**Kick-off: refrigerated benchtop centrifuge for microplates**

Screening and clinical labs spin microplates all day and want them kept cold. We will make a refrigerated benchtop centrifuge with a swinging-bucket rotor for them, about 600 a year.

**Work it must do**
- Spin two loads opposite each other, each on the standard plate footprint of 127.76 x 85.48 mm. Deep-well plates and stacks up to 50 mm high must fit, up to 0.5 kg a side.
- Give at least 2,000 g at the underside of the lowest plate.
- Hold samples at 4 °C at full speed in a 25 °C room.
- Last 25,000 runs at full load.

**Where it stands**
- At most 650 mm wide, 700 mm deep and 400 mm high with the lid shut.
- At most 90 kg; it is placed with a lift table.
- It runs from a 230 V, 10 A socket through a detachable IEC C13 cord.

**Safety**
- IEC 61010-2-020 applies. A failed rotor must stay inside the machine, and unequal loads must stop the run.
- The lid stays locked while the rotor turns, also through a power cut. It must withstand a 500 N pull anywhere along its front edge.
- With the power off and the rotor at rest, trained staff must be able to get samples out with a hand tool.

**Use and care**
- The open lid stays up by itself. One hand shuts it with no more than 80 N.
- Spills are wiped up with water or 70% ethanol. Whatever holds the plates must survive autoclaving at 121 °C.
- A technician must be able to change the motor on site without opening the refrigerant circuit.

Processes and suppliers are open.

The designer's answer:

**Speed, radius and the width of the bench**

The force on the samples sets everything else, so I start there. A plate floor at 107 mm radius and 4,500 rpm (471 rad/s) gives 0.107 x 471² / 9.81 = 2,420 g. A larger radius would allow a slower rotor: at 160 mm, 3,680 rpm does the same. But the bowl would grow by about 50 mm all round and the cabinet to about 670 mm wide, over the limit of 650. A smaller radius fails at the hub. A load 60 mm high, 10 more than asked, hung with its floor 30 mm under the pivots, sweeps 52 mm inward as it swings. With the pivots at 77 mm it passes the hub, which reaches 23.5 mm from the axis, by little more than 1 mm. So 77 mm stays.

I rate each carrier for 0.65 kg of plates, to have something over the 0.5 kg asked. Carrier and load then weigh about 1.2 kg at a mean radius near 87 mm: 1.2 x 0.087 x 471² = 23 kN, or 11.5 kN on each of two pins.

**What goes beside the bowl**

The motor stands under the bowl and carries the rotor on its own shaft. A belt drive would put a motor with a 116 mm flange beside the chamber and take the width from 570 to about 686 mm. The compressor goes to the right of the bowl. Under the motor its 156 mm would lift the machine from 345 to about 500 mm. The condenser and its fan stand behind it, against the rear vents, and the electrical units stand in front.

A 6.35 mm base plate carries all of this. Four posts hold a second 6.35 mm plate, which takes the guard, the foamed bowl, the lock and the hinge stays. The cabinet, 1.52 mm sheet, is therefore mainly a cover: the loads of the lid's hinges, lock and gas spring bypass it.

**A rotor that pulls against itself**

The yoke is an H. Its two side rails run straight from one carrier's pins to the other's, so the two pulls cancel in the rails and not through the hub. Each rail is 18.5 x 28 mm. Tension is 11,500 / 518 = 22 MPa, and the pull's 12 mm offset adds about 88 MPa in bending: 110 MPa. The rail and its pins, flung outward, bend it by about 40 more beside the cross-bar: 150 MPa in the plain rail, in 7075-T6 with a yield near 500. The pin seats peak higher. I estimate 340 MPa there with the press fit, still to be tested.

The carriers are folded from 3.04 mm 17-4PH, which ages to high strength and stands the autoclave. A folded tray has open corners, and its lips would yield there at speed. A metal-injection-moulded post is welded into each corner; it also places the plate. Keyholes let a carrier drop onto its headed pins by hand.

The yoke sits on a cone of 20 degrees a side, steep enough to let go by hand, and a 5 mm cross pin drives it. A yoke that misses the pin stands with its top 1 mm above the stud's end, so the nut can't start.

**Cold inside, dry outside**

The bowl is spun from 0.91 mm stainless, 308 mm across. Five turns of 6.35 mm copper pipe are soldered round it, and foam fills the space out to the guard. Only 11 mm of foam lies outside the coil. Over about 0.19 m², at 0.025 W/mK and 25 K, that leaks some 10 W, little beside a 350 W compressor. Air friction from the rotor will be the main load, and only a test gives it.

The hole in the bowl floor is 120 mm and the motor's flange 116, so the motor is screwed down and lifted out through the bowl while the pipes stay closed.

**Keeping the lid shut**

A solenoid latch would be simpler, but the user would have to press the lid onto its seal until it caught. I use a worm gear motor instead. Half a turn of its crank moves one link, which swings two hooks into closed eye bolts on the lid, and their ramps draw it down. The worm holds without power, and at the end of its travel the crank stands at dead centre. The land under each hook's nose is an arc about its pivot, so pulling at the lid can't turn the hook.

A 500 N pull at a front corner puts 500 x 456/393 x 314/253 = 720 N on the nearer hook. That load goes through a 4.76 mm plate into the main plate. A tube in the left wall leads a 4 mm hexagon key to the worm; the last stage is 30:1, so 15 turns free the lid.

A 100 N gas spring carries most of the lid's weight. Its full length is also the lid's stop at 70 degrees, so a steel frame in the lid ties it to both hinges.

**Processes at 600 a year**

Most metalwork is laser-cut and bent, which needs no tooling of its own; it asks for corner reliefs and holes clear of bends. The yoke is milled, and the cone, posts, pivots and the lid's window are turned. The window's two ends are then polished, for a turned face is too dull to see through. The rubber parts are compression moulded, so their undercuts are small. The lid liner is thermoformed as one skin. The fascia, with its curved scoop, is injection moulded with 1 degree of draft. The key film is embossed and routed. Motor, compressor, condenser, inverter, gear motor, sensors, gas spring and eye bolts are bought.

**Order of assembly**

The base gets its feet, posts, motor mounts and units. The bowl is soldered to its coil, foamed, set in the guard and bolted on the posts. The suction pipe is lagged and the capillary wound on it, and the circuit is brazed and charged. The motor goes in through the bowl, the lock, built up on its own plate, is screwed on, and the gas spring is fixed at its foot. Then come cabinet, rubber parts, lid, front panel and rear panel, and last the rotor.

**Check against the brief**

- Two standard plates, 50 mm high, 0.5 kg: met; 60 mm and 0.65 kg a side.
- 2,000 g: met; 2,420 g at the underside of the lowest plate and 2,100 at the top of a plate 14 mm high. The tops of deep-well plates and the upper plates of a stack get less.
- 4 °C at full speed: to be tested.
- 25,000 runs: to be tested; the carriers' corner welds and the yoke's pin seats are the places to watch.
- Size: met; 572 x 622 x 345 mm with fascia, inlet and grommet.
- 90 kg: estimated at 73, to be weighed.
- 230 V, 10 A: not shown yet; 1,100 W is 4.8 A at unity power factor, which the inverter's rectifier doesn't reach. The wiring is laid out for 6, through a C14 inlet, and that allows for a factor of 1,100 / (230 x 6) = 0.8. The real current, also as the compressor starts, must be worked out from the data sheets before release; if it is above 6 A, the wiring must be rated anew.
- IEC 61010-2-020 and contained rotor failure: to be tested. A loaded carrier holds about 1 kJ. The 4.76 mm guard rises 13 mm above the swung carriers. The lagged suction pipe crosses it 282 mm above the bench, so that its notch too ends 2 mm above them; with the pipe at 274 mm the notch would dip 6 mm below their upper edge. With the capillary wound on them, the pipe's loops clear the deck by 7 mm. The bowl itself will be pierced.
- Stop on unequal loads: a sensor on the motor plate cuts the drive; its threshold is to be tested.
- Locked while the rotor turns: the worm holds through a power cut. That the lock motor can't free the lid before standstill depends on the inverter's standstill relay, and is to be tested, as is the 500 N pull. Nothing blocks the hand key while the rotor turns, so it is for trained staff only. They can't see through a steel lid whether the rotor has stopped, so the lid has a 30 mm window over the carriers' path; over the hub they would see only the round nut, which looks alike turning or still. The window is a plug of clear polycarbonate, 40 mm wide inside the lid, so a blow from below presses its shoulder against the steel. It must hold in the burst test too.
- Opening without power: met with the key; the number of turns is to be confirmed.
- Lid stays up, 80 N to shut: to be tested; I estimate 40 to 70 N. At full opening the spring's lever is only 30 mm, which gives 3.0 N m. The lid, about 4.5 kg with its weight then 52 mm in front of the hinges, pulls back with 4.5 x 9.81 x 0.052 = 2.3 N m, so a cold and aged spring alone could let it fall. With hands in the bowl that won't do. A stronger gas spring would push the shut lid up again before the hooks catch it, so each hinge has 2 N m of built-in friction. The two hold the open lid even with no gas in the spring and a third of their friction worn away. They add 4 / 0.43 = 9 N to the hand's force, which is in my estimate. The lid has still to be weighed, and the friction measured after 25,000 openings.
- Autoclave: met; carriers and corner posts are 17-4PH. Ethanol: met for stainless steel and rubber, to be tested on the paint, ABS and polycarbonate. Bleach must be kept off the anodised yoke, and the bowl has no drain, so it is wiped dry.
- Motor change: met, with 2 mm all round; the bonded boot has to be peeled off, and the motor's cables freed and drawn up through the bowl, before the flange enters the hole.

One clearance is tighter than I like. The carriers pass the bowl by 14 mm at rest and about 26 at speed, but by only 7.4 in mid-swing. They go through that position below about 100 rpm. More room there would mean a bigger bowl.

design.py (build123d, millimetres) builds the pieces and their assembly, and ends with product, the parts list, where each made piece names the folder of its shop programs. Its other words: bodies: what moves as one, the first standing still; joins: how the copies of a body hold; joints: a tree, each at 0 in the pose drawn; after: joints that move first; holds_by: the pair that keeps a setting, or hand, or load; stops: copies that meet at the end of a range; loops: pins that close a linkage; followers: pushed along until they touch; springs: their two ends; order: each copy with the way it comes from, and how far; show: about six seconds of the product at work; comes_out: pulls right out; along: threaded on before the wire is fixed; bends: pressed aside as the other moves; in_place: wound, tied or threaded where it sits; limbs: a latch, tab or flap that bends as part of its piece; yearly: how many are made in a year; spec: the ratings, loads, sizes and flows of such a product; turn: leaves its place by turning; harnesses: wires and cables with their ends, holds and runs, cut to length. Part 1 of 3:

FILE: design.py
"""Refrigerated benchtop centrifuge with a two-place swinging microplate rotor. The rotor's axis is the z axis."""
from functools import cache
from math import acos, asin, cos, degrees, radians, sin, tan

from build123d import *


X, Y, Z = Vector(1, 0, 0), Vector(0, 1, 0), Vector(0, 0, 1)
CUT = Mode.SUBTRACT
SHEET, BRACKET, PLATE, HEAVY = 1.52, 3.04, 4.76, 6.35  # stock thicknesses of mild steel, bent at a radius of one thickness where none is given
RELIEF = 0.5
CLEAR = {3: 3.4, 4: 4.5, 5: 5.5, 6: 6.6, 8: 9}
PITCH = {2: 0.4, 3: 0.5, 4: 0.7, 5: 0.8, 6: 1, 8: 1.25, 10: 1.5}
TAP_DRILL = {3: 2.5, 4: 3.3, 5: 4.2, 6: 5, 8: 6.8, 10: 8.5}
CLINCH = {4: (5.4, 7.9, 2), 6: (8.7, 11, 4)}  # shank, body, height
SERRATED = {4: (4.3, 8, 0.5), 5: (5.3, 10, 0.6), 8: (8.4, 15, 0.8)}  # DIN 6798 A: bore, outside, thickness
SHOULDER_D, SHOULDER, SHOULDER_THREAD = 8, 6.15, 9  # DIN 923 M6x6

# Cabinet
LEFT, RIGHT, REAR, DECK_FRONT, DECK = -202, 368, 292, -225, 305
FOOT_D, FOOT_H, FOOT_SEAT = 42, 25, 15
FLOOR = FOOT_H + HEAVY
FLANGE = 18
FEET = [(x, y) for x in (LEFT + 28, RIGHT - 28) for y in (-185, 238)]
SIDE_SCREWS = [(x, y) for x in (LEFT + 10, RIGHT - 10) for y in (-235, 20, 270)]
PANEL_XS = (-150, 83, 316)  # screws of front and rear panel
PANEL_TOP, NOSE_Y, PANEL_FOOT = DECK - 2.5, -322, -282
NOSE = [(-286, PANEL_TOP), (NOSE_Y, 236), (NOSE_Y, 107), (PANEL_FOOT, FLOOR)]
PANEL_SCREWS = [(x, y) for y in (PANEL_FOOT + 15, REAR - 13) for x in PANEL_XS]
TOP_SCREWS = [(x, DECK - 12) for x in PANEL_XS]
TONGUE_END, PANEL_SLIDE = DECK_FRONT + 18, 6  # the front panel slides sideways onto studs under the deck, and its screws keep it there
DECK_STUDS = [(x, TONGUE_END - 7.5) for x in (-172, 205, 325)]
POCKET_Y, POCKET_Z, POCKET_W, POCKET_H, POCKET_DEPTH = -210, 257, 59, 51, 25
SWITCH_Y, SWITCH_W, SWITCH_H, ROCKER_Y, ROCK = -220, 22, 34, 2, 20
MAT_X, MAT_Y, MAT_W, MAT_L, MAT_RIBS = 264, 12, 146, 446, 45
INLET_X, INLET_Z, INLET_W, INLET_H = 140, 80, 28, 32

# Click of the mains switch, from the rocker's axis: a sprung plunger in its stem crosses the ridge of the contact blade
STEM_D, STEM_L, SPRING_SEAT, WELL_L, WELL_W = 6.5, 15, 3, 14, 18
PLUNGER_D, PLUNGER_L, PLUNGER_NOSE = 4, 8, 1
RIDGE, BLADE_TILT, BLADE_L, BLADE_W, BLADE_T = 18, 10, 12, 5, 0.6
PLUNGER_BACK = (RIDGE * cos(radians(BLADE_TILT)) - PLUNGER_NOSE) / cos(radians(BLADE_TILT + ROCK / 2)) + PLUNGER_NOSE - PLUNGER_L
SPRING_D, SPRING_WIRE, SPRING_FREE = 3.8, 0.5, 10.5

# Fascia and keypad, in the plane of the keys
KEY_SLOPE, FASCIA_WALL, FILM, FILM_CORNER, WINDOW_T = 42, 4, 0.25, 2, 1
KEYS = Plane((0, -244, PANEL_TOP + FASCIA_WALL), X, (0, -sin(radians(KEY_SLOPE)), cos(radians(KEY_SLOPE))))
FASCIA_REAR = 11
FASCIA_EDGE = [(-186, -133), (-130, -143), (-60, -147), (20, -141), (128, -118), (260, -81), (352, -53)]
SCOOP = [(-145, 45), (-141, 0, 1), (76, 0, 40), (140, 26, 80), (210, 34)]
KEYPAD = (-139.5, 64, -108, -1.5)
SCREEN, SCREEN_W, SCREEN_H, SCREEN_RIM = (-62, -52), 116, 62, 4
KEY_X, KEY_Y, KEY_DX, KEY_DY, SOFT_DX, SOFT_Y = 26, -45, 13.5, 14.8, 29.4, -96
KEY_AT = [*[(SCREEN[0] + SOFT_DX * (k - 1.5), SOFT_Y) for k in range(4)], *[(10.5, KEY_Y - KEY_DY * k) for k in range(-1, 3)],
          *[(KEY_X + KEY_DX * i, KEY_Y - KEY_DY * k) for k in range(3) for i in range(3)], *[(KEY_X + KEY_DX * i, KEY_Y - KEY_DY * 3) for i in (2, 0)]]
KEY_D, KEY_RISE, KEY_HOLE, START = 9, 0.65, 12, Vector(KEY_AT[-1])
KEY_SPAN, KEY_SINK = 16, 0.3  # the fascia is sunk round each hole, where the film spans free
BOARD, BOARD_T, BOARD_GAP, DISPLAY_T = (-139, 63, -105, -3), 1.6, 4.6, 3.4
BOARD_SCREWS = [(-133, -9), (-40, -9), (56, -22), (-133, -99), (-62, -99), (39.5, -99)]

# Chamber
BOWL_R, BOWL_T, BOWL_Z, BOWL_RIM, BOWL_CORNER, BOWL_LIP = 154, 0.91, 140, 302, 20, 161
DECK_HOLE_R, MOTOR_HOLE_D, PROBE_AT, PROBE_END = 162, 120, (0, -112), 114
POST_D, POST_L = 20, 87
POSTS = [(-165, -150), (165, -150), (-85, 172), (85, 172)]
MAIN_TOP, MAIN_FRONT = FLOOR + POST_L + HEAVY, -232
GUARD_R, GUARD_TOP, FOAM_R, FOAM_TOP = 173, 280, 172.5, BOWL_RIM - BOWL_T
GUARD_NOTCHES = [(10, 22, 268.5), (-17.5, -5.5, 273)]  # for the lagged pipes: from and to which angle, and down to which height

# Drive
ISOLATOR_D, ISOLATOR_H, MOTOR_D, NOSE_D, NOSE_TOP, SHAFT_D = 30, 40, 88, 60, 168, 14
MOTOR_FLANGE = MOTOR_HOLE_D - 4  # the motor is screwed down, and comes out, through the bowl
ISOLATORS = [(75 * cos(radians(a)), 75 * sin(radians(a))) for a in (90, 210, 330)]
MOTOR_SCREWS = [(51.5 * cos(radians(a)), 51.5 * sin(radians(a))) for a in (30, 150, 270)]
MOTOR_Z, SENSOR_AT = FLOOR + ISOLATOR_H + HEAVY, (0, -80)
CONE_Z, CONE_D, TAPER, CONE_BORE = 178, 36, 20, 40  # steep enough to let go of the yoke
STUD_D, STUD_TOP, DRIVE_PIN_D, DRIVE_PIN_Z = 10, 242, 5, 212.5  # a yoke that misses its slot stands on the pin above the stud's end, so the nut can't start

# Rotor, for 4500 rpm with 1.3 kg in all: 0.65 kg of plates in each carrier, and 11.5 kN on each pin
ROTOR_ANGLE, YOKE_Z, YOKE_T = -48, 202, 28
YOKE_TOP = YOKE_Z + YOKE_T
YOKE_L, BAR_W, HUB_W = 180, 28, 31
YOKE_W, YOKE_GAP, HUB_L = 183, 146, 47  # the forks leave room for the carriers' wide bends
PIVOT_R, PIVOT_Z, PIN_SHANK = 77, YOKE_Z + YOKE_T / 2, 14
PIN_D, PIN_ROOT, HEAD_ROOT = 11, 1, 0.5  # the neck, and its radii at collar and head
PIN_GRIP = (PIN_SHANK + 0.03) / 2
PIN_PROFILE = [(0, -18.3), (6.7, -18.3), (PIN_GRIP, -17.5), (PIN_GRIP, 0), (8, 0), (8, 0.7), (PIN_D / 2, 0.7, PIN_ROOT), (PIN_D / 2, 5.2, HEAD_ROOT), (6.5, 5.2), (6.5, 6.4), (6.1, 6.8), (0, 6.8)]
NEST_L, NEST_W = 128.4, 86.2  # SBS nest, between the corner posts; the floor is flat under the whole 127.76 x 85.48 base
CARRIER_T, CARRIER_DROP, WALL_TOP, LIP_H = 3.04, 30, 21, 24  # with the floor so far under the pins, a deep-well plate swings right out
CARRIER_BEND, CORNER_T, CORNER_ARM, CORNER_H = 2.5 * CARRIER_T, 7.35, 6, 22
WALL_LEDGE, WALL_BLEND = 7.5, 10  # the wall runs out level with the post, so that the weld doesn't end in a notch
CARRIER_L, CARRIER_W = NEST_L + 2 * CORNER_T, NEST_W + 2 * CORNER_T
LIP_END, WALL_END = NEST_L / 2 - CORNER_ARM, NEST_W / 2 - CORNER_ARM
NUT_THREAD, NUT_KEY, NUT_SOCKET = 12, 10, 6
DISC_D, DISC_BORE, DISC_T, DISC_H = 28, 14.2, 1.5, 1.9  # DIN 2093 A 28, 2.15 high when free, keeps the nut tight as the hub warms
SPIGOT_R = DISC_BORE / 2 + 0.02
NUT_PROFILE = [(5, 0), (SPIGOT_R, 0), (SPIGOT_R, DISC_T), (17.5, DISC_T), (17.5, 4), (17, 4.5), (12, 4.5), (12, 18), (11, 19), (5.1, 19), (5.1, NUT_THREAD), (5, NUT_THREAD)]

# Lid, drawn shut; its own z starts at the liner's face
LID_Z, LID_HALF, LID_REAR, LID_FRONT, LID_BEVEL, LID_LIP = 315, 188, 202, -247, 14, 28
LINER_T, CORE_T = 3, 25
LID_H = LINER_T + CORE_T + SHEET
WINDOW_AT, WINDOW_D, WINDOW_BODY = (0, -95), 30, 40  # over the carriers' path, to show whether the rotor turns
HINGE_Y, HINGE_Z, HINGE_X, HINGE_L, LID_OPEN, LID_MOST = 209, 310, 113.5, 65, 48, 70
HINGE_SCREWS, LEAF_Y, LEAF_Z = [s * HINGE_X + d for s in (-1, 1) for d in (-22, 22)], 198, 16
LOCK_X, LOCK_Y, EYE_Z, EYE_R, EYE_WIRE, STRIKER_TOP, STRIKER_THREAD = 126.5, -184, -51, 10, 6, 16, 28
STRIKERS = [(-LOCK_X, LOCK_Y), (LOCK_X, LOCK_Y)]
GUIDE_W, GUIDE_L, GUIDE_HOLE = 40, 48, (30, 40)
STRUT_X, STRUT_TOP_Y, STRUT_TOP_Z, STRUT_FOOT_Y, STRUT_FOOT_H = -162, 134, 12, 108, 27
STRUT_SEAT, BLOCK_W, BLOCK_H, BLOCK_THREAD = STRUT_X + SHOULDER / 2, 20, 36, 12
BLOCK_AT, STAY_REAR, STAY_TAB = (STRUT_SEAT + BLOCK_W / 2, STRUT_FOOT_Y), HINGE_Y + PLATE, 35
SLOT_Y, SLOT_L, SLOT_W = 156, 68, 25
BOND_X, GROMMET_Y, GROMMET_HOLE = -60, 225, 16

# Lock: a crank moves both hooks through one link, from dead centre to dead centre; the switch ends locking, and unlocking is timed
HOOK_R, HOOK_ARM, THROW, CRANK_X, CAM_D, CAM_OFF, CAM_T = 33.8, 30, 9, -60, 26, 4, 10
HOOK_Z, HOOK_SWING = 224, degrees(asin(THROW / HOOK_ARM))
LINK_Z, CRANK_Z = HOOK_Z - HOOK_ARM * cos(radians(HOOK_SWING)), 195
HOOK_Y, LOCK_FACE = LOCK_Y - HEAVY / 2, -206
LOCK_FRONT, LOCK_SCREWS = LOCK_FACE - PLATE, [(x, MAIN_FRONT + 10) for x in (-105, 35, 105)]
GEAR_SCREWS, GEAR_TOOL_Z = [(x, z) for x in (-9, 24) for z in (-9, 9)], 202
RELEASE, RELEASE_D, RELEASE_WALL, RELEASE_HOLE = Vector(CRANK_X - 15, LOCK_FRONT - 12, GEAR_TOOL_Z), 8, 1, 12  # without power, 15 turns of a long 4 mm key free the lid
RELEASE_L = RELEASE.X - LEFT + 1.5
LIMIT_X, LIMIT_T, LIMIT_SCREWS, LIMIT_LEADS = CRANK_X - 18, 10.3, [(-13.1, 2), (-2.8, -20.2)], (-8, -9)  # V3 microswitch: holes 22.2 x 10.3 apart
SENSOR_FACE, SENSOR_D, SENSOR_L = LOCK_Y - EYE_R - EYE_WIRE / 2 - 2.5, 12, 35
PIVOT_L, PIVOT_THREAD, JOURNAL_R = HOOK_Y - 0.2 - LOCK_FACE, 13, 4.95
CLIP_Z = PIVOT_L + HEAVY + 0.4
PIVOT_PROFILE = [(0, 0), (8, 0), (8, PIVOT_L), (JOURNAL_R, PIVOT_L), (JOURNAL_R, CLIP_Z), (4, CLIP_Z), (4, CLIP_Z + 1.1), (JOURNAL_R, CLIP_Z + 1.1), (JOURNAL_R, CLIP_Z + 3), (4.5, CLIP_Z + 3.5), (0, CLIP_Z + 3.5)]

# Cooling
PIPE_D, PIPE_WALL, PIPE_BEND, CAPILLARY_D, SOCKET = 6.35, 0.8, 20, 2, 8
COIL_R, COIL_Z, COIL_TURNS, COIL_PITCH = BOWL_R + BOWL_T + 3.2, 178, 5, 22
COIL_TOP, SUCTION_TOP, STUB_Z, DRIER_Z = COIL_Z + COIL_TURNS * COIL_PITCH, 282, 215, 246  # the suction line crosses the guard above the swung carriers
COMPRESSOR, SUCTION, DISCHARGE = (270, 45), (251, 48), (310, 85)
SUCTION_LOOP, LOOP_R, LOOP_TURNS, LOOP_PITCH, LOOP_TOP = 110, 30, 2, 9, 292  # loops in both lines let the compressor rock on its grommets
WRAP_TURNS, WRAP_PITCH, WRAP_Y, CAPILLARY_BEND, WRAP_END_BEND = 15, 6.5, 174, 10, 5  # the capillary is wound on the lagged suction line, which carries it, and leaves it in a tighter bend, for the reducer lies only 6 higher
COMPRESSOR_FEET = [(COMPRESSOR[0] + x, COMPRESSOR[1] + y) for x in (-50.8, 50.8) for y in (-82.5, 82.5)]
COMPRESSOR_SEAT, LAGGING_D = 14, 25
CONDENSER_X, CONDENSER_Y, DRIER_Y, DRIER_X, DRIER_L, FAN_Z = 269, 232, 243, 214, 80, 135
CONDENSER_IN = (DISCHARGE[0] + LOOP_TURNS * LOOP_PITCH, 274)
CONDENSER_FEET = [(CONDENSER_X + x, CONDENSER_Y - 12) for x in (-65, 65)]
FAN_SCREWS = [(x, z) for x in (-52.5, 52.5) for z in (-52.5, 52.5)]
REDUCER_X, REDUCER_Y, REDUCER_L = 205, -35, 20
REDUCER_PROFILE = [(3.2, 0), (4.5, 0), (4.5, 11), (2.5, 14), (2.5, REDUCER_L), (1.05, REDUCER_L), (1.05, REDUCER_L - SOCKET), (0.75, REDUCER_L - SOCKET), (0.75, SOCKET), (3.2, SOCKET)]

# Bought units on the base: middle, body, distance between the screws in their end flanges
INVERTER = ((295, -170), (80, 120, 125), 134)
SUPPLY = ((80, -170), (52, 88, 33), 100)
RESISTOR = ((190, -195), (24, 70, 20), 84)
RELAY = ((135, -195), (34, 50, 47), 60)
UNIT_SCREWS = [(x, y + s * span / 2) for (x, y), _, span in (INVERTER, SUPPLY, RESISTOR, RELAY) for s in (-1, 1)] + CONDENSER_FEET
EARTH_STUDS = [(-20, 235), (115, 30), (-10, -195)]  # on the base: for lid and cabinet, for the units, for the front panel
CABINET_STUD, PANEL_STUD, EARTH_X = (LEFT + 10, 200), (-10, PANEL_FOOT + 15), INLET_X - 45

# Cable tie mounts: what each sticks on, where, that face's normal, the bundle's way and its diameter
TIE_H, MAIN_UNDER = 4.6, MAIN_TOP - HEAVY
TIES = {"rear": ("Base-1", (145, 150, FLOOR), Z, -Y, 5.4), "middle": ("Base-1", (150, -10, FLOOR), Z, -Y, 5.4), "bay": ("Base-1", (215, -92, FLOOR), Z, X, 8.3),
        "riser": ("Inverter-1", (280, -110, 130), Y, Z, 8.3), "side": ("Inverter-1", (255, -190, 135), -X, Y, 2.8),
        "edge": ("Main plate-1", (168, -30, MAIN_UNDER), -Z, Y, 2.8), "corner": ("Main plate-1", (135, 100, MAIN_UNDER), -Z, Y, 2.8),
        "drive": ("Main plate-1", (140, -122, MAIN_UNDER), -Z, X, 6.9), "sensors": ("Main plate-1", (-50, -205, MAIN_UNDER), -Z, Y, 3.7), "drop": ("Lock plate-1", (45, LOCK_FRONT, 185), -Y, -Z, 2.8),
        "control": ("Lock plate-1", (120, LOCK_FRONT, 190), -Y, X, 5.6), "lock": ("Lock plate-1", (-45, LOCK_FRONT, 229), -Y, X, 4.4), "lid": ("Lock plate-1", (75, LOCK_FRONT, 229), -Y, X, 2.9)}


def outline(points):
    """A face through (x, y) corners; a third number rounds that corner."""
    with BuildSketch() as face:
        Polygon(*[p[:2] for p in points], align=None)
        for x, y, *radius in points:
            if radius:
                fillet(face.vertices().sort_by_distance((x, y, 0))[0], radius[0])
    return face.sketch if face.face().normal_at().Z > 0 else Sketch([-face.face()])


def turn_at(points, k):
    """1 where the line turns left at its corner k, -1 where it turns right."""
    a, b, c = (Vector(p[:2]) for p in points[k - 1:k + 2])
    return 1 if (b - a).cross(c - b).Z > 0 else -1


def parallel(points, gap):
    """The open line that runs gap to the left of points."""
    lefts = [Z.cross(Vector(b[:2]) - Vector(a[:2])).normalized() for a, b in zip(points, points[1:])]
    shifted = [Vector(p[:2]) + (m + n) * gap / (1 + m.dot(n)) for p, m, n in zip(points, lefts[:1] + lefts, lefts + lefts[-1:])]
    return [(s.X, s.Y, *[r - gap * turn_at(points, k) for r in p[2:]]) for k, (s, p) in enumerate(zip(shifted, points))]


def strip(points, t):
    """The section of a bent sheet that lies to the left of points."""
    bends = [p if len(p) > 2 else (*p, 2 * t if turn_at(points, k) > 0 else t) for k, p in enumerate(points[1:-1], 1)]
    face = [points[0], *bends, points[-1]]
    return outline(face + parallel(face, t)[::-1])


def prism(face, plane, start, end):
    return extrude(plane.offset(start) * face, end - start, plane.z_dir, mode=Mode.PRIVATE)


def revolved(profile):
    return revolve(Plane.XZ * (outline(profile) if isinstance(profile, list) else profile), Axis.Z, mode=Mode.PRIVATE)


def at(point, way=Z):
    return Plane(point, z_dir=way).location


def level(points, z):
    return [(x, y, z) for x, y in points]


def block(x0, x1, y0, y1, z0, z1, mode=Mode.ADD):
    with Locations((x0, y0, z0)):
        Box(x1 - x0, y1 - y0, z1 - z0, align=Align.MIN, mode=mode)


def boss(points, way, d, length, mode=Mode.ADD):
    with Locations(*[at(p, way) for p in points]):
        Cylinder(d / 2, length, align=(Align.CENTER, Align.CENTER, Align.MIN), mode=mode)


def drill(points, way, d, depth):
    boss(points, way, d, depth, CUT)


def tap(points, way, d, depth):
    """A blind thread, and the tap drill three pitches deeper."""
    drill(points, way, d, depth)
    drill(points, way, TAP_DRILL[d], depth + 3 * PITCH[d])


def bent(start, heading, toward, moves, d, wall=None):
    """Rod or tube through the bender's moves: ("FEED", length), ("TURN", angle), ("BEND", angle, radius[, pitch])."""
    here, lengths = Plane(start, toward, heading).location, []
    section = Face(Wire.make_circle(d / 2), [Wire.make_circle(d / 2 - wall)] if wall else [])
    for word, amount, radius, pitch in ((*move, 0, 0)[:4] for move in moves):
        rise = pitch * amount / 360
        if word == "FEED":
            lengths.append(here * Solid.extrude(section, Z * amount))
        elif pitch:
            turn = Solid.sweep(section, Plane(X * radius, -X, Y * pitch) * Edge.make_helix(abs(pitch), abs(pitch), radius, lefthand=pitch < 0), is_frenet=True)
            lengths += [here * Pos(0, k * pitch, 0) * turn for k in range(amount // 360)]
        elif radius:
            lengths.append(here * Solid.revolve(section, amount, Axis(X * radius, Y)))
        here = here * {"FEED": Pos(0, 0, amount), "TURN": Rot(0, 0, amount), "BEND": Pos(radius, rise, 0) * Rot(0, amount, 0) * Pos(-radius, 0, 0)}[word]
    walls = [face for length in lengths for face in length.faces() if face.area > 1.01 * section.area]
    return Solid(Shell([Plane(start, toward, heading) * section, *walls, here * section])).fix()


# ---- Cabinet


def make_base():
    with BuildPart() as base:
        with BuildSketch(Plane.XY.offset(FOOT_H)):
            add(outline([(LEFT + 3, PANEL_FOOT + 4, 4), (RIGHT - 3, PANEL_FOOT + 4, 4), (RIGHT - 3, REAR - 3, 4), (LEFT + 3, REAR - 3, 4)]))
            with Locations((-70, -130)), GridLocations(18, 0, 8, 1):  # air inlet
                SlotOverall(80, 8, rotation=90, mode=CUT)
        extrude(amount=HEAVY)
        for places, d in ((SIDE_SCREWS + PANEL_SCREWS, CLEAR[4]), ([*POSTS, *ISOLATORS, BLOCK_AT], CLEAR[8]), (FEET + COMPRESSOR_FEET, 6), (UNIT_SCREWS + EARTH_STUDS, 4)):
            drill(level(places, FLOOR), -Z, d, HEAVY)
    return base.part


def make_cabinet():
    bend, back, side_front = 2 * SHEET, REAR - SHEET, PANEL_FOOT + 28
    top, low = PANEL_TOP - SHEET - RELIEF, FLOOR + bend + RELIEF
    nose = parallel(NOSE, SHEET + RELIEF)
    chin = (nose[2][0] + (nose[3][0] - nose[2][0]) * (nose[2][1] - low) / (nose[2][1] - nose[3][1]), low)
    brow = (nose[1][0] + (nose[0][0] - nose[1][0]) * (top - nose[1][1]) / (nose[0][1] - nose[1][1]), top)
    side = [(DECK_FRONT, DECK + 1), (DECK_FRONT, top), (*brow, 2), (*nose[1], 2), (*nose[2], 2), chin, (side_front, low), (side_front, 0), (back - 2, 0),
            (back - 2, low), (back, low), (back, top), (back - bend - RELIEF, top), (back - bend - RELIEF, DECK + 1)]
    with BuildPart() as cabinet:
        add(prism(strip([(RIGHT - FLANGE, FLOOR), (RIGHT, FLOOR), (RIGHT, DECK), (LEFT, DECK), (LEFT, FLOOR), (LEFT + FLANGE, FLOOR)], SHEET), Plane.XZ, -REAR, -NOSE_Y))
        add(prism(outline(side), Plane.YZ, LEFT - 1, RIGHT + 1), mode=Mode.INTERSECT)
        add(prism(strip([(back, DECK - FLANGE), (back, DECK), (back - FLANGE, DECK)], SHEET), Plane.YZ, LEFT + bend + RELIEF, RIGHT - bend - RELIEF))
        with BuildSketch(Plane.XY.offset(DECK)):
            Circle(DECK_HOLE_R)
            with Locations(*STRIKERS):
                RectangleRounded(*GUIDE_HOLE, 3)
            with Locations((STRUT_X, SLOT_Y)):
                SlotOverall(SLOT_L, SLOT_W, rotation=90)
            with Locations((0, GROMMET_Y)):
                Circle(GROMMET_HOLE / 2)
            with Locations(*[(x, LEAF_Y) for x in HINGE_SCREWS]):  # wide, so that the stays alone place the hinges
                Circle(3.5)
        extrude(amount=-SHEET, mode=CUT)
        with BuildSketch(Plane.YZ.offset(RIGHT)), Locations((POCKET_Y, POCKET_Z)):
            RectangleRounded(POCKET_W, POCKET_H, 1)
        extrude(amount=-SHEET, mode=CUT)
        drill([(LEFT, RELEASE.Y, RELEASE.Z)], X, RELEASE_HOLE, SHEET)
        drill(level(SIDE_SCREWS, FLOOR), Z, CLINCH[4][0], SHEET)
        drill([(*CABINET_STUD, FLOOR)], Z, 4, SHEET)
        drill([(x, back, z) for x, z in TOP_SCREWS], -Y, CLINCH[4][0], SHEET)
    return cabinet.part


def make_front_panel():
    (crease_y, _), (_, kink_z) = NOSE[:2]
    slope = Plane((0, *NOSE[1]), X, X.cross(Vector(0, *NOSE[0]) - Vector(0, *NOSE[1])))
    with BuildPart() as panel:
        add(prism(strip([(TONGUE_END, PANEL_TOP), *NOSE, (PANEL_FOOT + 25, FLOOR)], SHEET), Plane.YZ, LEFT, RIGHT))
        for x in (LEFT, RIGHT - PANEL_SLIDE):  # the tongue between these notches goes under the deck
            block(x - 4, x + 4 + PANEL_SLIDE * (x > 0), DECK_FRONT - 1, 0, kink_z, DECK, CUT)
        for x, y in DECK_STUDS:  # bayonet slots
            block(x - PANEL_SLIDE - 2.5, x + 3, y - 2.8, y + 2.4, kink_z, DECK, CUT)
            block(x - PANEL_SLIDE - 2.5, x - PANEL_SLIDE + 2.5, y, 0, kink_z, DECK, CUT)
        block(-149, 185, crease_y - 4, -238, PANEL_TOP - 5, DECK, CUT)  # window behind the keypad
        add(prism(outline([(-149, -1), (105, -1), (105, 8), (185, 60), (185, 74), (-149, 74)]), slope, -4, 1), mode=CUT)
        block(17, 19, -238, 0, PANEL_TOP - 5, DECK, CUT)  # parts the two arms for bending
        block(-149, 105, NOSE_Y - 1, NOSE_Y + 5, kink_z - 10, kink_z + 2, CUT)
        drill(level(PANEL_SCREWS[:3], FLOOR), Z, CLINCH[4][0], SHEET)
        drill([(*PANEL_STUD, FLOOR)], Z, 4, SHEET)
    return panel.part


def make_rear_panel():
    with BuildPart() as panel:
        add(prism(strip([(REAR - 23, FLOOR), (REAR, FLOOR), (REAR, DECK - 3)], SHEET), Plane.YZ, LEFT, RIGHT))
        for x in (LEFT, RIGHT):
            block(x - FLANGE - 2, x + FLANGE + 2, 0, REAR, FLOOR, FLOOR + 2 * SHEET + RELIEF, CUT)
        with BuildSketch(Plane.XZ.offset(-REAR)):
            with Locations((CONDENSER_X, FAN_Z)), GridLocations(10, 90, 15, 2):
                SlotOverall(80, 5, rotation=90)
            with Locations((-60, FAN_Z + 45)), GridLocations(10, 0, 20, 1):
                SlotOverall(80, 5, rotation=90)
            with Locations((INLET_X, INLET_Z)):
                RectangleRounded(INLET_W + 0.4, INLET_H + 0.4, 0.5)
            with Locations(*TOP_SCREWS):
                Circle(CLEAR[4] / 2)
        extrude(amount=SHEET, mode=CUT)
        drill(level(PANEL_SCREWS[3:], FLOOR), Z, CLINCH[4][0], SHEET)
        drill([(EARTH_X, REAR, INLET_Z)], -Y, 4, SHEET)
    return panel.part


def make_switch_pocket():
    w, h, rim = POCKET_W / 2 + SHEET, POCKET_H / 2 + SHEET, POCKET_DEPTH
    with BuildPart() as pocket:
        add(prism(strip([(-w, rim), (-w, 0), (w, 0), (w, rim)], SHEET), Plane.XZ, -h + SHEET + 0.3, h - SHEET - 0.3))
        for side in (-1, 1):
            block(-w, w, side * h - 2 * SHEET - RELIEF, side * h + 2 * SHEET + RELIEF, 0, 2 * SHEET + RELIEF, CUT)
        add(prism(strip([(-h, rim), (-h, 0), (h, 0), (h, rim)], SHEET), Plane.YZ, -w + 2 * SHEET + RELIEF, w - 2 * SHEET - RELIEF))
        with BuildSketch(), Locations((SWITCH_Y - POCKET_Y, 0)):
            RectangleRounded(SWITCH_W + 0.4, SWITCH_H + 0.4, 0.5)
        extrude(amount=SHEET, mode=CUT)
    return pocket.part


def make_mat():
    pitch = MAT_W / MAT_RIBS
    ribs = [((k + u) * pitch - MAT_W / 2, z) for k in range(MAT_RIBS) for u, z in ((0.12, 2), (0.3, 3), (0.7, 3), (0.88, 2))]
    with BuildPart() as mat:
        add(prism(outline([(MAT_W / 2, 2), (MAT_W / 2, 0), (-MAT_W / 2, 0), (-MAT_W / 2, 2), *ribs]), Plane.XZ, -MAT_L / 2, MAT_L / 2))
    return mat.part


def make_latch_guide():
    w, l = GUIDE_HOLE
    with BuildPart() as guide:
        with BuildSketch():
            RectangleRounded(GUIDE_W, GUIDE_L, 4.5)
        extrude(amount=4)
        fillet(guide.edges().group_by(Axis.Z)[-1], 3)
        with BuildSketch():
            RectangleRounded(w, l, 3)
        extrude(amount=-SHEET)
        with BuildSketch(Plane.XY.offset(-SHEET)):  # barb under the deck
            RectangleRounded(w + 1.6, l + 1.6, 3.8)
        extrude(amount=-3, taper=20)
        with BuildSketch(Plane.XY.offset(2.5)):
            RectangleRounded(w - 5, l - 4, 2)
        extrude(amount=-8, mode=CUT)
        with BuildSketch():  # slit for the striker
            with BuildLine():
                SagittaArc((0, -17.5), (0, 17.5), 1.4)
                SagittaArc((0, 17.5), (0, -17.5), 1.4)
            make_face()
        extrude(amount=4, mode=CUT)
    return guide.part


def make_strut_grommet():
    with BuildPart() as grommet:
        for z, height, grow in ((0, 3, 8), (0, -SHEET, 0), (-SHEET, -2, 1.6)):
            with BuildSketch(Plane.XY.offset(z)):
                SlotOverall(SLOT_L + grow, SLOT_W + grow, rotation=90)
            extrude(amount=height)
        fillet(grommet.edges().group_by(Axis.Z)[-1], 2.5)
        with BuildSketch():
            SlotOverall(SLOT_L - 4.5, SLOT_W - 4.5, rotation=90)
        extrude(amount=4, both=True, mode=CUT)
    return grommet.part


# ---- Fascia, keypad and control board


@cache
def fascia_body(depth):
    """All that lies deeper than depth under the fascia's face."""
    nose = parallel([(-150, PANEL_TOP), (*NOSE[0], 2 * SHEET), (*NOSE[1], 2 * SHEET), (NOSE_Y, 100)], depth - FASCIA_WALL)
    scoop = parallel([(x, z, *[r + 0.5 for r in radius]) for x, z, *radius in SCOOP], -depth)
    body = prism(outline([*nose, (-150, 100)]), Plane.YZ, LEFT - 40, RIGHT + 40)
    return KEYS.to_local_coords(body) - prism(outline([*scoop, (scoop[-1][0], 60), (scoop[0][0], 60)]), Plane.XZ, -40, 180)


def fascia_edge(z):
    """The fascia's outline at height z over the keys, with 1 degree of draft."""
    grow, (left, _), (right, _) = -z * tan(radians(1)), FASCIA_EDGE[0], FASCIA_EDGE[-1]
    curve = [(x + grow * (2 * (x - left) / (right - left) - 1), y - grow, z) for x, y in FASCIA_EDGE]
    corners = [curve[-1], (right + grow, FASCIA_REAR + grow, z), (left - grow, FASCIA_REAR + grow, z), curve[0]]
    return Wire([Edge.make_spline(curve), *[Edge.make_line(a, b) for a, b in zip(corners, corners[1:])]])


def make_fascia():
    with BuildPart() as fascia:
        add(fascia_body(0) - fascia_body(FASCIA_WALL))
        add(Solid.make_loft([fascia_edge(-60), fascia_edge(40)], ruled=True), mode=Mode.INTERSECT)
        boss(level(BOARD_SCREWS, -BOARD_GAP), Z, 8, 2)
        drill(level(BOARD_SCREWS, -BOARD_GAP), Z, 4, BOARD_GAP)
        with BuildSketch(Plane.XY.offset(-FASCIA_WALL)):
            with Locations(SCREEN):
                RectangleRounded(SCREEN_W + 2 * SCREEN_RIM + 1, SCREEN_H + 2 * SCREEN_RIM + 1, 1)
            with Locations(*KEY_AT):  # wider than the keys, so that the film can give
                Circle(KEY_HOLE / 2)
        extrude(amount=FASCIA_WALL, taper=-1, mode=CUT)
        drill(level(KEY_AT, 0), -Z, KEY_SPAN, KEY_SINK)
    return fascia.part


def make_keypad():
    x0, x1, y0, y1 = KEYPAD
    with BuildPart() as keypad:
        with BuildSketch():
            with Locations(((x0 + x1) / 2, (y0 + y1) / 2)):
                RectangleRounded(x1 - x0, y1 - y0, FILM_CORNER)
            with Locations(SCREEN):
                RectangleRounded(SCREEN_W, SCREEN_H, FILM_CORNER, mode=CUT)
        extrude(amount=FILM)
        for t, mode in ((FILM, Mode.ADD), (0, CUT)):
            with Locations(*level(KEY_AT, t)):
                add(key_dome(t), mode=mode)
    return keypad.part


def make_display_window():  # stuck under the film's opening, which it seals
    with BuildPart() as window:
        with BuildSketch():
            RectangleRounded(SCREEN_W + 2 * SCREEN_RIM, SCREEN_H + 2 * SCREEN_RIM, 1)
        extrude(amount=WINDOW_T)
    return window.part


def key_dome(t=0):
    """A flat-topped key, under a film t thick."""
    return revolved([(0, 0), (KEY_D / 2 + t / 2, 0), (KEY_D / 2 + t / 2 - 0.4, KEY_RISE), (0, KEY_RISE)])


def make_control_board():
    x0, x1, y0, y1 = BOARD
    with BuildPart() as board:
        block(x0, x1, y0, y1, 0, BOARD_T)
        drill(level(BOARD_SCREWS, 0), Z, 3.2, BOARD_T)
    return board.part


# ---- Chamber


def bowl_inside():
    """The bowl's inner face, from the motor hole to the edge of its lip."""
    return [(MOTOR_HOLE_D / 2, 0), (BOWL_R, 0, BOWL_CORNER), (BOWL_R, BOWL_RIM - BOWL_Z, 3), (BOWL_LIP, BOWL_RIM - BOWL_Z)]


def make_bowl():
    with BuildPart() as bowl:
        add(revolved(strip(bowl_inside()[::-1], BOWL_T)))
        drill([(*PROBE_AT, 0)], -Z, 6.2, BOWL_T)
    return bowl.part


def make_rim_gasket():
    seat, skirt = BOWL_RIM - DECK - 0.7, BOWL_R + 0.3  # squeezed on the bowl's lip and wall
    with BuildPart() as gasket:  # the lid bends the free lip down by 1.5; the bead under the lip stops it 2 further on
        add(revolved([(DECK_HOLE_R, 0), (171, 0), (171, 4.5, 4), (166, 9, 8), (158, 11.8, 1.1), (157.2, 9.3, 1.1), (164.8, 7, 5), (168.5, 3.8, 0.8), (167, 2, 0.8),
                      (163, 2), (162.3, 5.5), (159.7, 5.5), (159, 2), (156, 2, 3), (152.2, -3, 3), (152.2, -20), (skirt, -20), (skirt, seat, 3), (DECK_HOLE_R + 1, seat), (DECK_HOLE_R + 2, -SHEET), (DECK_HOLE_R, -SHEET)]))
    return gasket.part


def make_motor_boot():
    hug = 0.95 * NOSE_D / 2  # stretched over the motor's nose
    with BuildPart() as boot:
        add(revolved([(61, 0), (72, 0), (72, 2.5, 1.5), (63, 2.5, 1), (61, 16, 3), (54, 16, 1), (52, 19, 1), (47, 19, 1), (45, 22, 1), (hug + 4, 22, 1.5), (hug + 4, 27), (hug, 27),
                      (hug, 19.5), (43.7, 19.5), (45.7, 16.5), (50.7, 16.5), (52.7, 13.5), (58.8, 13.5, 1)]))
    return boot.part


def make_insulation():  # foamed onto the bowl, round coil and probe and up to the lip, so that no air reaches what is cold
    outer, floor = BOWL_R + BOWL_T, BOWL_Z - BOWL_T
    with BuildPart() as foam:
        add(revolved([(MOTOR_HOLE_D / 2, MAIN_TOP), (FOAM_R, MAIN_TOP), (FOAM_R, FOAM_TOP), (outer + 2.1, FOAM_TOP), (outer, FOAM_TOP - 2.1), (outer, floor, BOWL_CORNER + BOWL_T), (MOTOR_HOLE_D / 2, floor)]))
        add(bent(*EVAPORATOR[:4], PIPE_D + 0.3), mode=CUT)
        drill([(*PROBE_AT, MAIN_TOP)], Z, 6, floor - MAIN_TOP)
    return foam.part


def make_guard_ring():
    with BuildPart() as guard:
        with BuildSketch():
            Circle(GUARD_R + PLATE)
            Circle(GUARD_R, mode=CUT)
        extrude(amount=GUARD_TOP - MAIN_TOP)
        for start, end, z in GUARD_NOTCHES:
            add(prism(outline([(0, 0), polar(2 * GUARD_R, 90 - start), polar(2 * GUARD_R, 90 - end)]), Plane.XY, z - MAIN_TOP, GUARD_TOP), mode=CUT)
    return guard.part


def make_main_plate():
    half = [(181, MAIN_FRONT, 8), (181, 58, 20), (151, 105, 20), (151, STAY_REAR + 8, 5)]
    with BuildPart() as plate:
        with BuildSketch():
            add(outline(half + [(-x, y, r) for x, y, r in half[::-1]]))
            Circle(MOTOR_HOLE_D / 2, mode=CUT)
            with Locations(*[(x, STAY_REAR - PLATE / 2) for x in (-HINGE_X, HINGE_X)]):
                Rectangle(STAY_TAB + 0.25, PLATE + 0.25, mode=CUT)
        extrude(amount=HEAVY)
        for places, d in ((POSTS, CLEAR[8]), (LOCK_SCREWS, 6), ([PROBE_AT], 14)):
            drill(level(places, 0), Z, d, HEAVY)
    return plate.part


def make_hinge_stay():
    """Leads a hinge's load past the thin deck into the main plate. A tab places it, and it is tapped after welding."""
    top = DECK - SHEET
    with BuildPart() as stay:
        add(prism(strip([(STAY_REAR, MAIN_TOP), (STAY_REAR, top), (LEAF_Y - 12, top)], PLATE), Plane.YZ, -HINGE_L / 2, HINGE_L / 2))
        block(-STAY_TAB / 2, STAY_TAB / 2, STAY_REAR - PLATE, STAY_REAR, MAIN_UNDER + 1, MAIN_TOP)
        drill([(x - HINGE_X, LEAF_Y, top) for x in HINGE_SCREWS[2:]], -Z, 4, PLATE)
    return stay.part


POST_PROFILE, POST_THREAD = [(0, 0), (POST_D / 2 - 0.5, 0), (POST_D / 2, 0.5), (POST_D / 2, POST_L - 0.5), (POST_D / 2 - 0.5, POST_L), (0, POST_L)], 20


def make_post():
    with BuildPart() as post:
        add(revolved(POST_PROFILE))
        tap([(0, 0, 0)], Z, 8, POST_THREAD)
        tap([(0, 0, POST_L)], -Z, 8, POST_THREAD)
    return post.part


# ---- Drive and rotor


def make_motor_plate():
    with BuildPart() as plate:
        boss([(0, 0, 0)], Z, 190, HEAVY)
        for places, d in (([(0, 0)], MOTOR_D + 1), (ISOLATORS, CLEAR[8]), (MOTOR_SCREWS + [SENSOR_AT], 5)):
            drill(level(places, 0), Z, d, HEAVY)
    return plate.part


def cone_radius(z):
    return CONE_D / 2 - (z - YOKE_Z) * tan(radians(TAPER))


def cone_profile(stock=0):
    seat, r = YOKE_TOP - 2, STUD_D / 2
    points = [(0, CONE_Z), (CONE_D / 2, CONE_Z), (CONE_D / 2, YOKE_Z + stock / tan(radians(TAPER))), (cone_radius(seat) + stock, seat), (r - 1.1, seat), (r - 1.1, seat + 2.65),
              (r, seat + 2.65), (r, STUD_TOP - 1), (r - 1, STUD_TOP), (0, STUD_TOP)]
    return [(r, z - CONE_Z) for r, z in points]


def make_drive_cone():
    with BuildPart() as cone:
        add(revolved(cone_profile()))
        drill([(0, 0, 0)], Z, SHAFT_D, CONE_BORE)
        drill([(-CONE_D, 0, DRIVE_PIN_Z - CONE_Z)], X, DRIVE_PIN_D, 2 * CONE_D)
    return cone.part


def yoke_outline():
    """One quarter of the H, mirrored into the others."""
    quarter = [(YOKE_W / 2, YOKE_L / 2), (YOKE_GAP / 2, YOKE_L / 2), (YOKE_GAP / 2, BAR_W / 2, 14), (HUB_W / 2 + 3, BAR_W / 2, 10), (HUB_W / 2, HUB_L / 2, 2)]
    half = quarter + [(-x, y, *r) for x, y, *r in quarter[::-1]]
    return outline(half + [(-x, -y, *r) for x, y, *r in half])


DRIVE_SLOT = (48, DRIVE_PIN_D + 0.2, 14)  # long, wide, deep


def make_rotor_yoke():
    with BuildPart() as yoke:
        with BuildSketch():
            add(yoke_outline())
        extrude(amount=YOKE_T)
        add(revolved([(0, 0), (cone_radius(YOKE_Z), 0), (cone_radius(YOKE_TOP), YOKE_T), (0, YOKE_T)]), mode=CUT)
        with BuildSketch():
            SlotOverall(*DRIVE_SLOT[:2])
        extrude(amount=DRIVE_SLOT[2], mode=CUT)
        drill([(-YOKE_W / 2, y, PIVOT_Z - YOKE_Z) for y in (-PIVOT_R, PIVOT_R)], X, PIN_SHANK, YOKE_W)
    return yoke.part


def make_pivot_pin():
    with BuildPart() as pin:
        add(revolved(PIN_PROFILE))
    return pin.part


def make_rotor_nut():
    top = max(z for _, z in NUT_PROFILE)
    with BuildPart() as nut:
        add(revolved(NUT_PROFILE))
        with BuildSketch(Plane.XY.offset(top)):
            RegularPolygon(NUT_KEY / 2, 6, major_radius=False)
        extrude(amount=-NUT_SOCKET, mode=CUT)
    return nut.part


def make_carrier():
    """Its origin is the middle of the pivot axis."""
    t, r, under = CARRIER_T, CARRIER_BEND, -CARRIER_DROP - CARRIER_T
    x, y, root, lip = CARRIER_L / 2, CARRIER_W / 2, under + r + RELIEF, LIP_H - CARRIER_DROP
    wall = [(WALL_END, under), (WALL_END, CORNER_H - CARRIER_DROP), (WALL_END - WALL_LEDGE, CORNER_H - CARRIER_DROP, WALL_BLEND), (18, WALL_TOP, 3)]
    side = [(LIP_END, under), (LIP_END, CORNER_H - CARRIER_DROP), (35, lip, 3)]
    with BuildPart() as carrier:
        for half, section, plane, across in ((wall, [(-x, WALL_TOP), (-x, under, r), (x, under, r), (x, WALL_TOP)], Plane.XZ, Plane.YZ), (side, [(-y, lip), (-y, under, r), (y, under, r), (y, lip)], Plane.YZ, Plane.XZ)):
            add(prism(strip(section, t), plane, -x, x) & prism(outline(half + [(-u, z, *r) for u, z, *r in half[::-1]]), across, -x, x))
        with BuildSketch(Plane.XY.offset(under)):  # the floor runs out to the posts, and is welded along their feet
            RectangleRounded(2 * (x - r), 2 * (y - r), 1.25)
        extrude(amount=t)
        with BuildSketch(Plane.XY.offset(under)):
            RectangleRounded(81, 60, 10)
            with Locations((-x, 0), (x, 0)):
                SlotOverall(24, 14)
        extrude(amount=root - under, mode=CUT)
        with BuildSketch(Plane.YZ):  # keyholes: the pins' heads come up through the floor
            with Locations((0, (PIN_D - CARRIER_DROP) / 2)):
                SlotOverall(CARRIER_DROP, PIN_D + 0.2, rotation=90)
            with Locations((0, root + 1)):
                Circle(7)
            with Locations((0, root)):
                Rectangle(14, 2)
            with Locations((0, root)):
                Rectangle(20, 20, align=(Align.CENTER, Align.MAX), mode=CUT)
        extrude(amount=x, both=True, mode=CUT)
    return carrier.part


def make_carrier_corner():  # closes the folded carrier's open corner, which would yield at speed
    """A post that places the plate and leads the lip's load into the wall. Its origin is the nest's corner, on the floor."""
    parting = CARRIER_BEND - CARRIER_T

    def section(z, outside=0, lead_in=0):
        draft = abs(z - parting) * tan(radians(0.6))
        face, back, end, bulge = draft + lead_in, CORNER_T - draft - outside, draft - CORNER_ARM, 3 - draft - outside / 2
        return Pos(0, 0, z) * outline([(end, face), (face, face, 1.5), (face, end), (back, end), (bulge, bulge, 8), (end, back)]).wire()

    return Solid.make_loft([section(0, outside=2), section(parting), section(CORNER_H - 2), section(CORNER_H, lead_in=0.8)], ruled=True)


# ---- Lid


def make_lid_shell():  # its corners keep the reliefs of the bends
    corner, top = 2 * SHEET + RELIEF, LID_H - 2 * SHEET - RELIEF
    nose, front = LID_FRONT + LID_BEVEL + 2.5, lambda z: LID_FRONT + LID_BEVEL * z / LID_H
    side = [(LID_FRONT + 1.5, 0), (LID_REAR, 0), (LID_REAR, top), (LID_REAR - corner, top), (LID_REAR - corner, LID_H + 1), (nose, LID_H + 1), (nose, top), (front(top), top), (front(3), 3)]
    with BuildPart() as shell:
        add(prism(strip([(LID_REAR, 0), (LID_REAR, LID_H), (front(LID_H), LID_H), (LID_FRONT, 0), (LID_FRONT + LID_LIP, 0)], SHEET), Plane.YZ, -LID_HALF + SHEET + RELIEF, LID_HALF - SHEET - RELIEF))
        for x in (-LID_HALF, LID_HALF):
            block(x - corner, x + corner, LID_FRONT, LID_REAR, top, LID_H, CUT)
        add(prism(strip([(LID_HALF, 0), (LID_HALF, LID_H), (-LID_HALF, LID_H), (-LID_HALF, 0)], SHEET), Plane.XZ, -LID_REAR, -LID_FRONT) & prism(outline(side), Plane.YZ, -LID_HALF, LID_HALF))
        drill([(x, LID_REAR, LEAF_Z) for x in HINGE_SCREWS], -Y, CLEAR[4], SHEET)
        drill([(BOND_X, LID_REAR, LEAF_Z)], -Y, 4, SHEET)
        drill([(-LID_HALF, STRUT_TOP_Y, STRUT_TOP_Z)], X, 14, SHEET)  # for the strut's screw
        drill([(*WINDOW_AT, LID_H)], -Z, WINDOW_D + 0.5, SHEET)
    return shell.part


LINER = (LID_HALF - 2, LID_FRONT + LID_LIP + 0.5, LID_REAR - 2)
LINER_SLOT, SPACER_D = ((STRUT_X, STRUT_TOP_Y + 9), 40, 14), 10


def liner_skin():
    """The formed sheet before it is trimmed: a ring that enters the gasket, and a recess for the fingers."""
    with BuildPart() as skin:
        add(revolved(strip([(0, 0), (127, 0, 3), (137, -12, 6), (146, -12, 6), (153, 0, 3), (340, 0)], LINER_T)))
        for t, mode in ((LINER_T, Mode.ADD), (0, CUT)):
            with BuildPart(mode=mode) as recess:
                with BuildSketch(Plane.XY.offset(t)), Locations((0, -202)):
                    SlotOverall(148 + 1.3 * t, 24 + 1.3 * t)
                extrude(amount=7.5, taper=25)
                fillet(recess.edges().group_by(Axis.Z)[-1], 4 + t)
    return skin.part


def make_lid_liner():
    half, front, rear = LINER
    place, long, wide = LINER_SLOT
    with BuildPart() as liner:
        add(liner_skin())
        block(-half, half, front, rear, -20, 20, Mode.INTERSECT)
        drill(level(STRIKERS, 0), Z, SPACER_D + 0.5, LINER_T)
        drill([(*WINDOW_AT, 0)], Z, WINDOW_D + 0.5, LINER_T)
        with BuildSketch(), Locations(place):
            SlotOverall(long, wide, rotation=90)
        extrude(amount=LINER_T, mode=CUT)
    return liner.part


def make_lid_core():
    with BuildPart() as core:
        with BuildSketch():
            add(outline([(-184, -165), (184, -165), (184, 192), (-125, 192), (-125, 105, 5), (-184, 105)]))
        extrude(amount=CORE_T)
        drill([(*WINDOW_AT, 0)], Z, WINDOW_BODY + 0.5, CORE_T)
    return core.part


def make_lid_window():
    """A clear plug. Its shoulders lie between shell and liner, so a blow from below presses it against the steel."""
    with BuildPart() as window:
        add(make_round((WINDOW_D, 0, LINER_T), (WINDOW_BODY, LINER_T, LINER_T + CORE_T), (WINDOW_D, LINER_T + CORE_T, LID_H)))
    return window.part


def make_striker_bracket():
    top = CORE_T - BRACKET
    with BuildPart() as bracket:
        add(prism(strip([(-40, top), (-20, top), (-20, 0), (20, 0), (20, top), (40, top)], BRACKET), Plane.XZ, -18, 18))
        drill([(0, 0, 0)], Z, CLINCH[6][0], BRACKET)
    return bracket.part


def make_lid_frame():
    """Joins the gas spring to both hinges, for the gas spring is the lid's stop."""
    back, top = LID_REAR - SHEET, LID_H - SHEET
    with BuildPart() as frame:
        add(prism(strip([(HINGE_X + HINGE_L / 2, back), (STRUT_SEAT, back, HEAVY + 9), (STRUT_SEAT, STRUT_TOP_Y - 24)], HEAVY), Plane.XY, LINER_T + 1, top))
        block(-LID_HALF, LID_HALF, back - 3 * HEAVY, back, top - SHEET - RELIEF, top, CUT)
        drill([(x, back, LEAF_Z) for x in HINGE_SCREWS], -Y, 4, HEAVY)
        drill([(STRUT_SEAT, STRUT_TOP_Y, STRUT_TOP_Z)], X, 6, HEAVY)
    return frame.part


def make_strut_block():
    with BuildPart() as lug:
        block(-BLOCK_W / 2, BLOCK_W / 2, -BLOCK_W / 2, BLOCK_W / 2, 0, BLOCK_H)
        tap([(0, 0, 0)], Z, 8, BLOCK_THREAD)
        drill([(-BLOCK_W / 2, 0, STRUT_FOOT_H)], X, 6, BLOCK_W)
    return lug.part

# ---- Lock


def polar(r, angle):
    """A point at angle from straight up, toward +x."""
    return r * sin(radians(angle)), r * cos(radians(angle))


def make_lock_hook():
    """Drawn at the middle of its swing. The land under its nose is an arc about the pivot, so the lid's pull can't turn it."""
    throat, land, tip = -HOOK_SWING - 15, -HOOK_SWING + 7, -HOOK_SWING + 23
    with BuildPart() as hook:
        with BuildSketch():
            with BuildLine():
                ThreePointArc(polar(HOOK_R, land), polar(HOOK_R, (land + throat) / 2), polar(HOOK_R, throat))
                Polyline(polar(HOOK_R, throat), polar(18, throat), polar(12, 30))
                ThreePointArc(polar(12, 30), polar(12, 65), polar(12, 100))
                Line(polar(12, 100), (8, -HOOK_ARM))
                ThreePointArc((8, -HOOK_ARM), (0, -HOOK_ARM - 8), (-8, -HOOK_ARM))
                Polyline((-8, -HOOK_ARM), polar(14, -100), polar(42.5, throat - 20))
                ThreePointArc(polar(42.5, throat - 20), polar(42.5, throat), polar(42.5, land))
                Polyline(polar(42.5, land), polar(40, tip), polar(HOOK_R + 3.5, tip), polar(HOOK_R, land))
            make_face()
        extrude(amount=HEAVY)
        drill([(0, 0, 0)], Z, 10, HEAVY)
        drill([(0, -HOOK_ARM, 0)], Z, 6, HEAVY)
    return hook.part


def make_lock_link():
    with BuildPart() as link:
        with BuildSketch():
            SlotOverall(2 * LOCK_X + 16, 16)
            with Locations((CRANK_X, 0)):
                RectangleRounded(18, 38, 5)
                SlotOverall(2 * THROW + 9, 5.6, rotation=90, mode=CUT)
        extrude(amount=PLATE)
        drill([(-LOCK_X, 0, 0), (LOCK_X, 0, 0)], Z, SHOULDER_D + 0.1, PLATE)
    return link.part


def make_lock_crank():
    """Its rim is the cam that presses the lock switch."""
    with BuildPart() as crank:
        boss([(CAM_OFF, 0, 0)], Z, CAM_D, CAM_T)
        drill([(0, 0, 0)], Z, 6, CAM_T)
        drill([(THROW, 0, 0)], Z, 5, CAM_T)
        drill([(0, 0, CAM_T / 2)], -X, 4, CAM_D)
    return crank.part


def make_hook_pivot():
    with BuildPart() as pivot:
        add(revolved(PIVOT_PROFILE))
        tap([(0, 0, 0)], Z, 6, PIVOT_THREAD)
    return pivot.part


def make_lock_plate():
    half, top, eye = LOCK_X + 18, HOOK_Z + 16, LID_Z + EYE_Z
    with BuildPart() as plate:
        add(prism(strip([(MAIN_FRONT, MAIN_TOP), (LOCK_FACE, MAIN_TOP), (LOCK_FACE, eye + 16)], PLATE), Plane.YZ, -half, half))
        block(-half, LOCK_X - 18, LOCK_FRONT, LOCK_FACE, top, DECK, CUT)
        drill(level(LOCK_SCREWS, MAIN_TOP), Z, CLEAR[6], PLATE)
        for places, d in lock_plate_holes():
            drill([(x, LOCK_FACE, z) for x, z in places], -Y, d, PLATE)
    return plate.part


def lock_plate_holes():
    """Tapped for lid sensor and lock switch; plain for pivots, gear motor and the switch's leads."""
    return [([(LOCK_X, LID_Z + EYE_Z)], SENSOR_D), ([(LIMIT_X + x, CRANK_Z + z) for x, z in LIMIT_SCREWS], 3), ([(-LOCK_X, HOOK_Z), (LOCK_X, HOOK_Z)], CLEAR[6]),
            ([(CRANK_X + x, CRANK_Z + z) for x, z in GEAR_SCREWS], CLEAR[3]), ([(CRANK_X, CRANK_Z), (LIMIT_X + LIMIT_LEADS[0], CRANK_Z + LIMIT_LEADS[1])], 10)]


def make_release_tube():
    """Leads the key from the side wall to the worm's socket, clear of the wires."""
    with BuildPart() as tube:
        add(make_round((RELEASE_D, 0, RELEASE_L), bore=RELEASE_D - 2 * RELEASE_WALL))
    return tube.part


# ---- Cooling

SUCTION_LINE = [("BEND", 90, PIPE_BEND), ("FEED", SUCTION_LOOP), ("TURN", 90), ("BEND", 180, PIPE_BEND), ("FEED", SUCTION_LOOP), ("TURN", 180), ("BEND", 90, PIPE_BEND)]
EVAPORATOR = ((*SUCTION, STUB_Z - SOCKET), Z, Y,
              [("FEED", SUCTION_TOP - PIPE_BEND - STUB_Z + SOCKET), *SUCTION_LINE, ("FEED", SUCTION[0] - COIL_R - 4 * PIPE_BEND), ("TURN", 90), ("BEND", 90, PIPE_BEND),
               ("FEED", SUCTION_TOP - COIL_Z - 2 * PIPE_BEND), ("TURN", 90), ("BEND", 90, PIPE_BEND), ("FEED", SUCTION[1] - PIPE_BEND), ("TURN", 90),
               ("BEND", 360 * COIL_TURNS, COIL_R, -COIL_PITCH), ("FEED", -REDUCER_Y - PIPE_BEND), ("TURN", 180), ("BEND", 90, PIPE_BEND), ("FEED", REDUCER_X + SOCKET - COIL_R - PIPE_BEND)], PIPE_D, PIPE_WALL)
DISCHARGE_PIPE = ((*DISCHARGE, STUB_Z - SOCKET), Z, Y,
                  [("FEED", LOOP_TOP - PIPE_BEND - STUB_Z + SOCKET), ("BEND", 90, PIPE_BEND), ("FEED", 45), ("BEND", 360 * LOOP_TURNS, LOOP_R, -LOOP_PITCH),
                   ("FEED", CONDENSER_IN[1] - DISCHARGE[1] - 2 * PIPE_BEND - 45), ("BEND", 90, PIPE_BEND), ("FEED", LOOP_TOP - PIPE_BEND - DRIER_Z + SOCKET)], PIPE_D, PIPE_WALL)
WRAP_R, DRIER_END = (LAGGING_D + CAPILLARY_D) / 2, DRIER_X + DRIER_L - SOCKET
WRAP_X, ELBOW = SUCTION[0] + WRAP_R, ("BEND", 90, CAPILLARY_BEND)
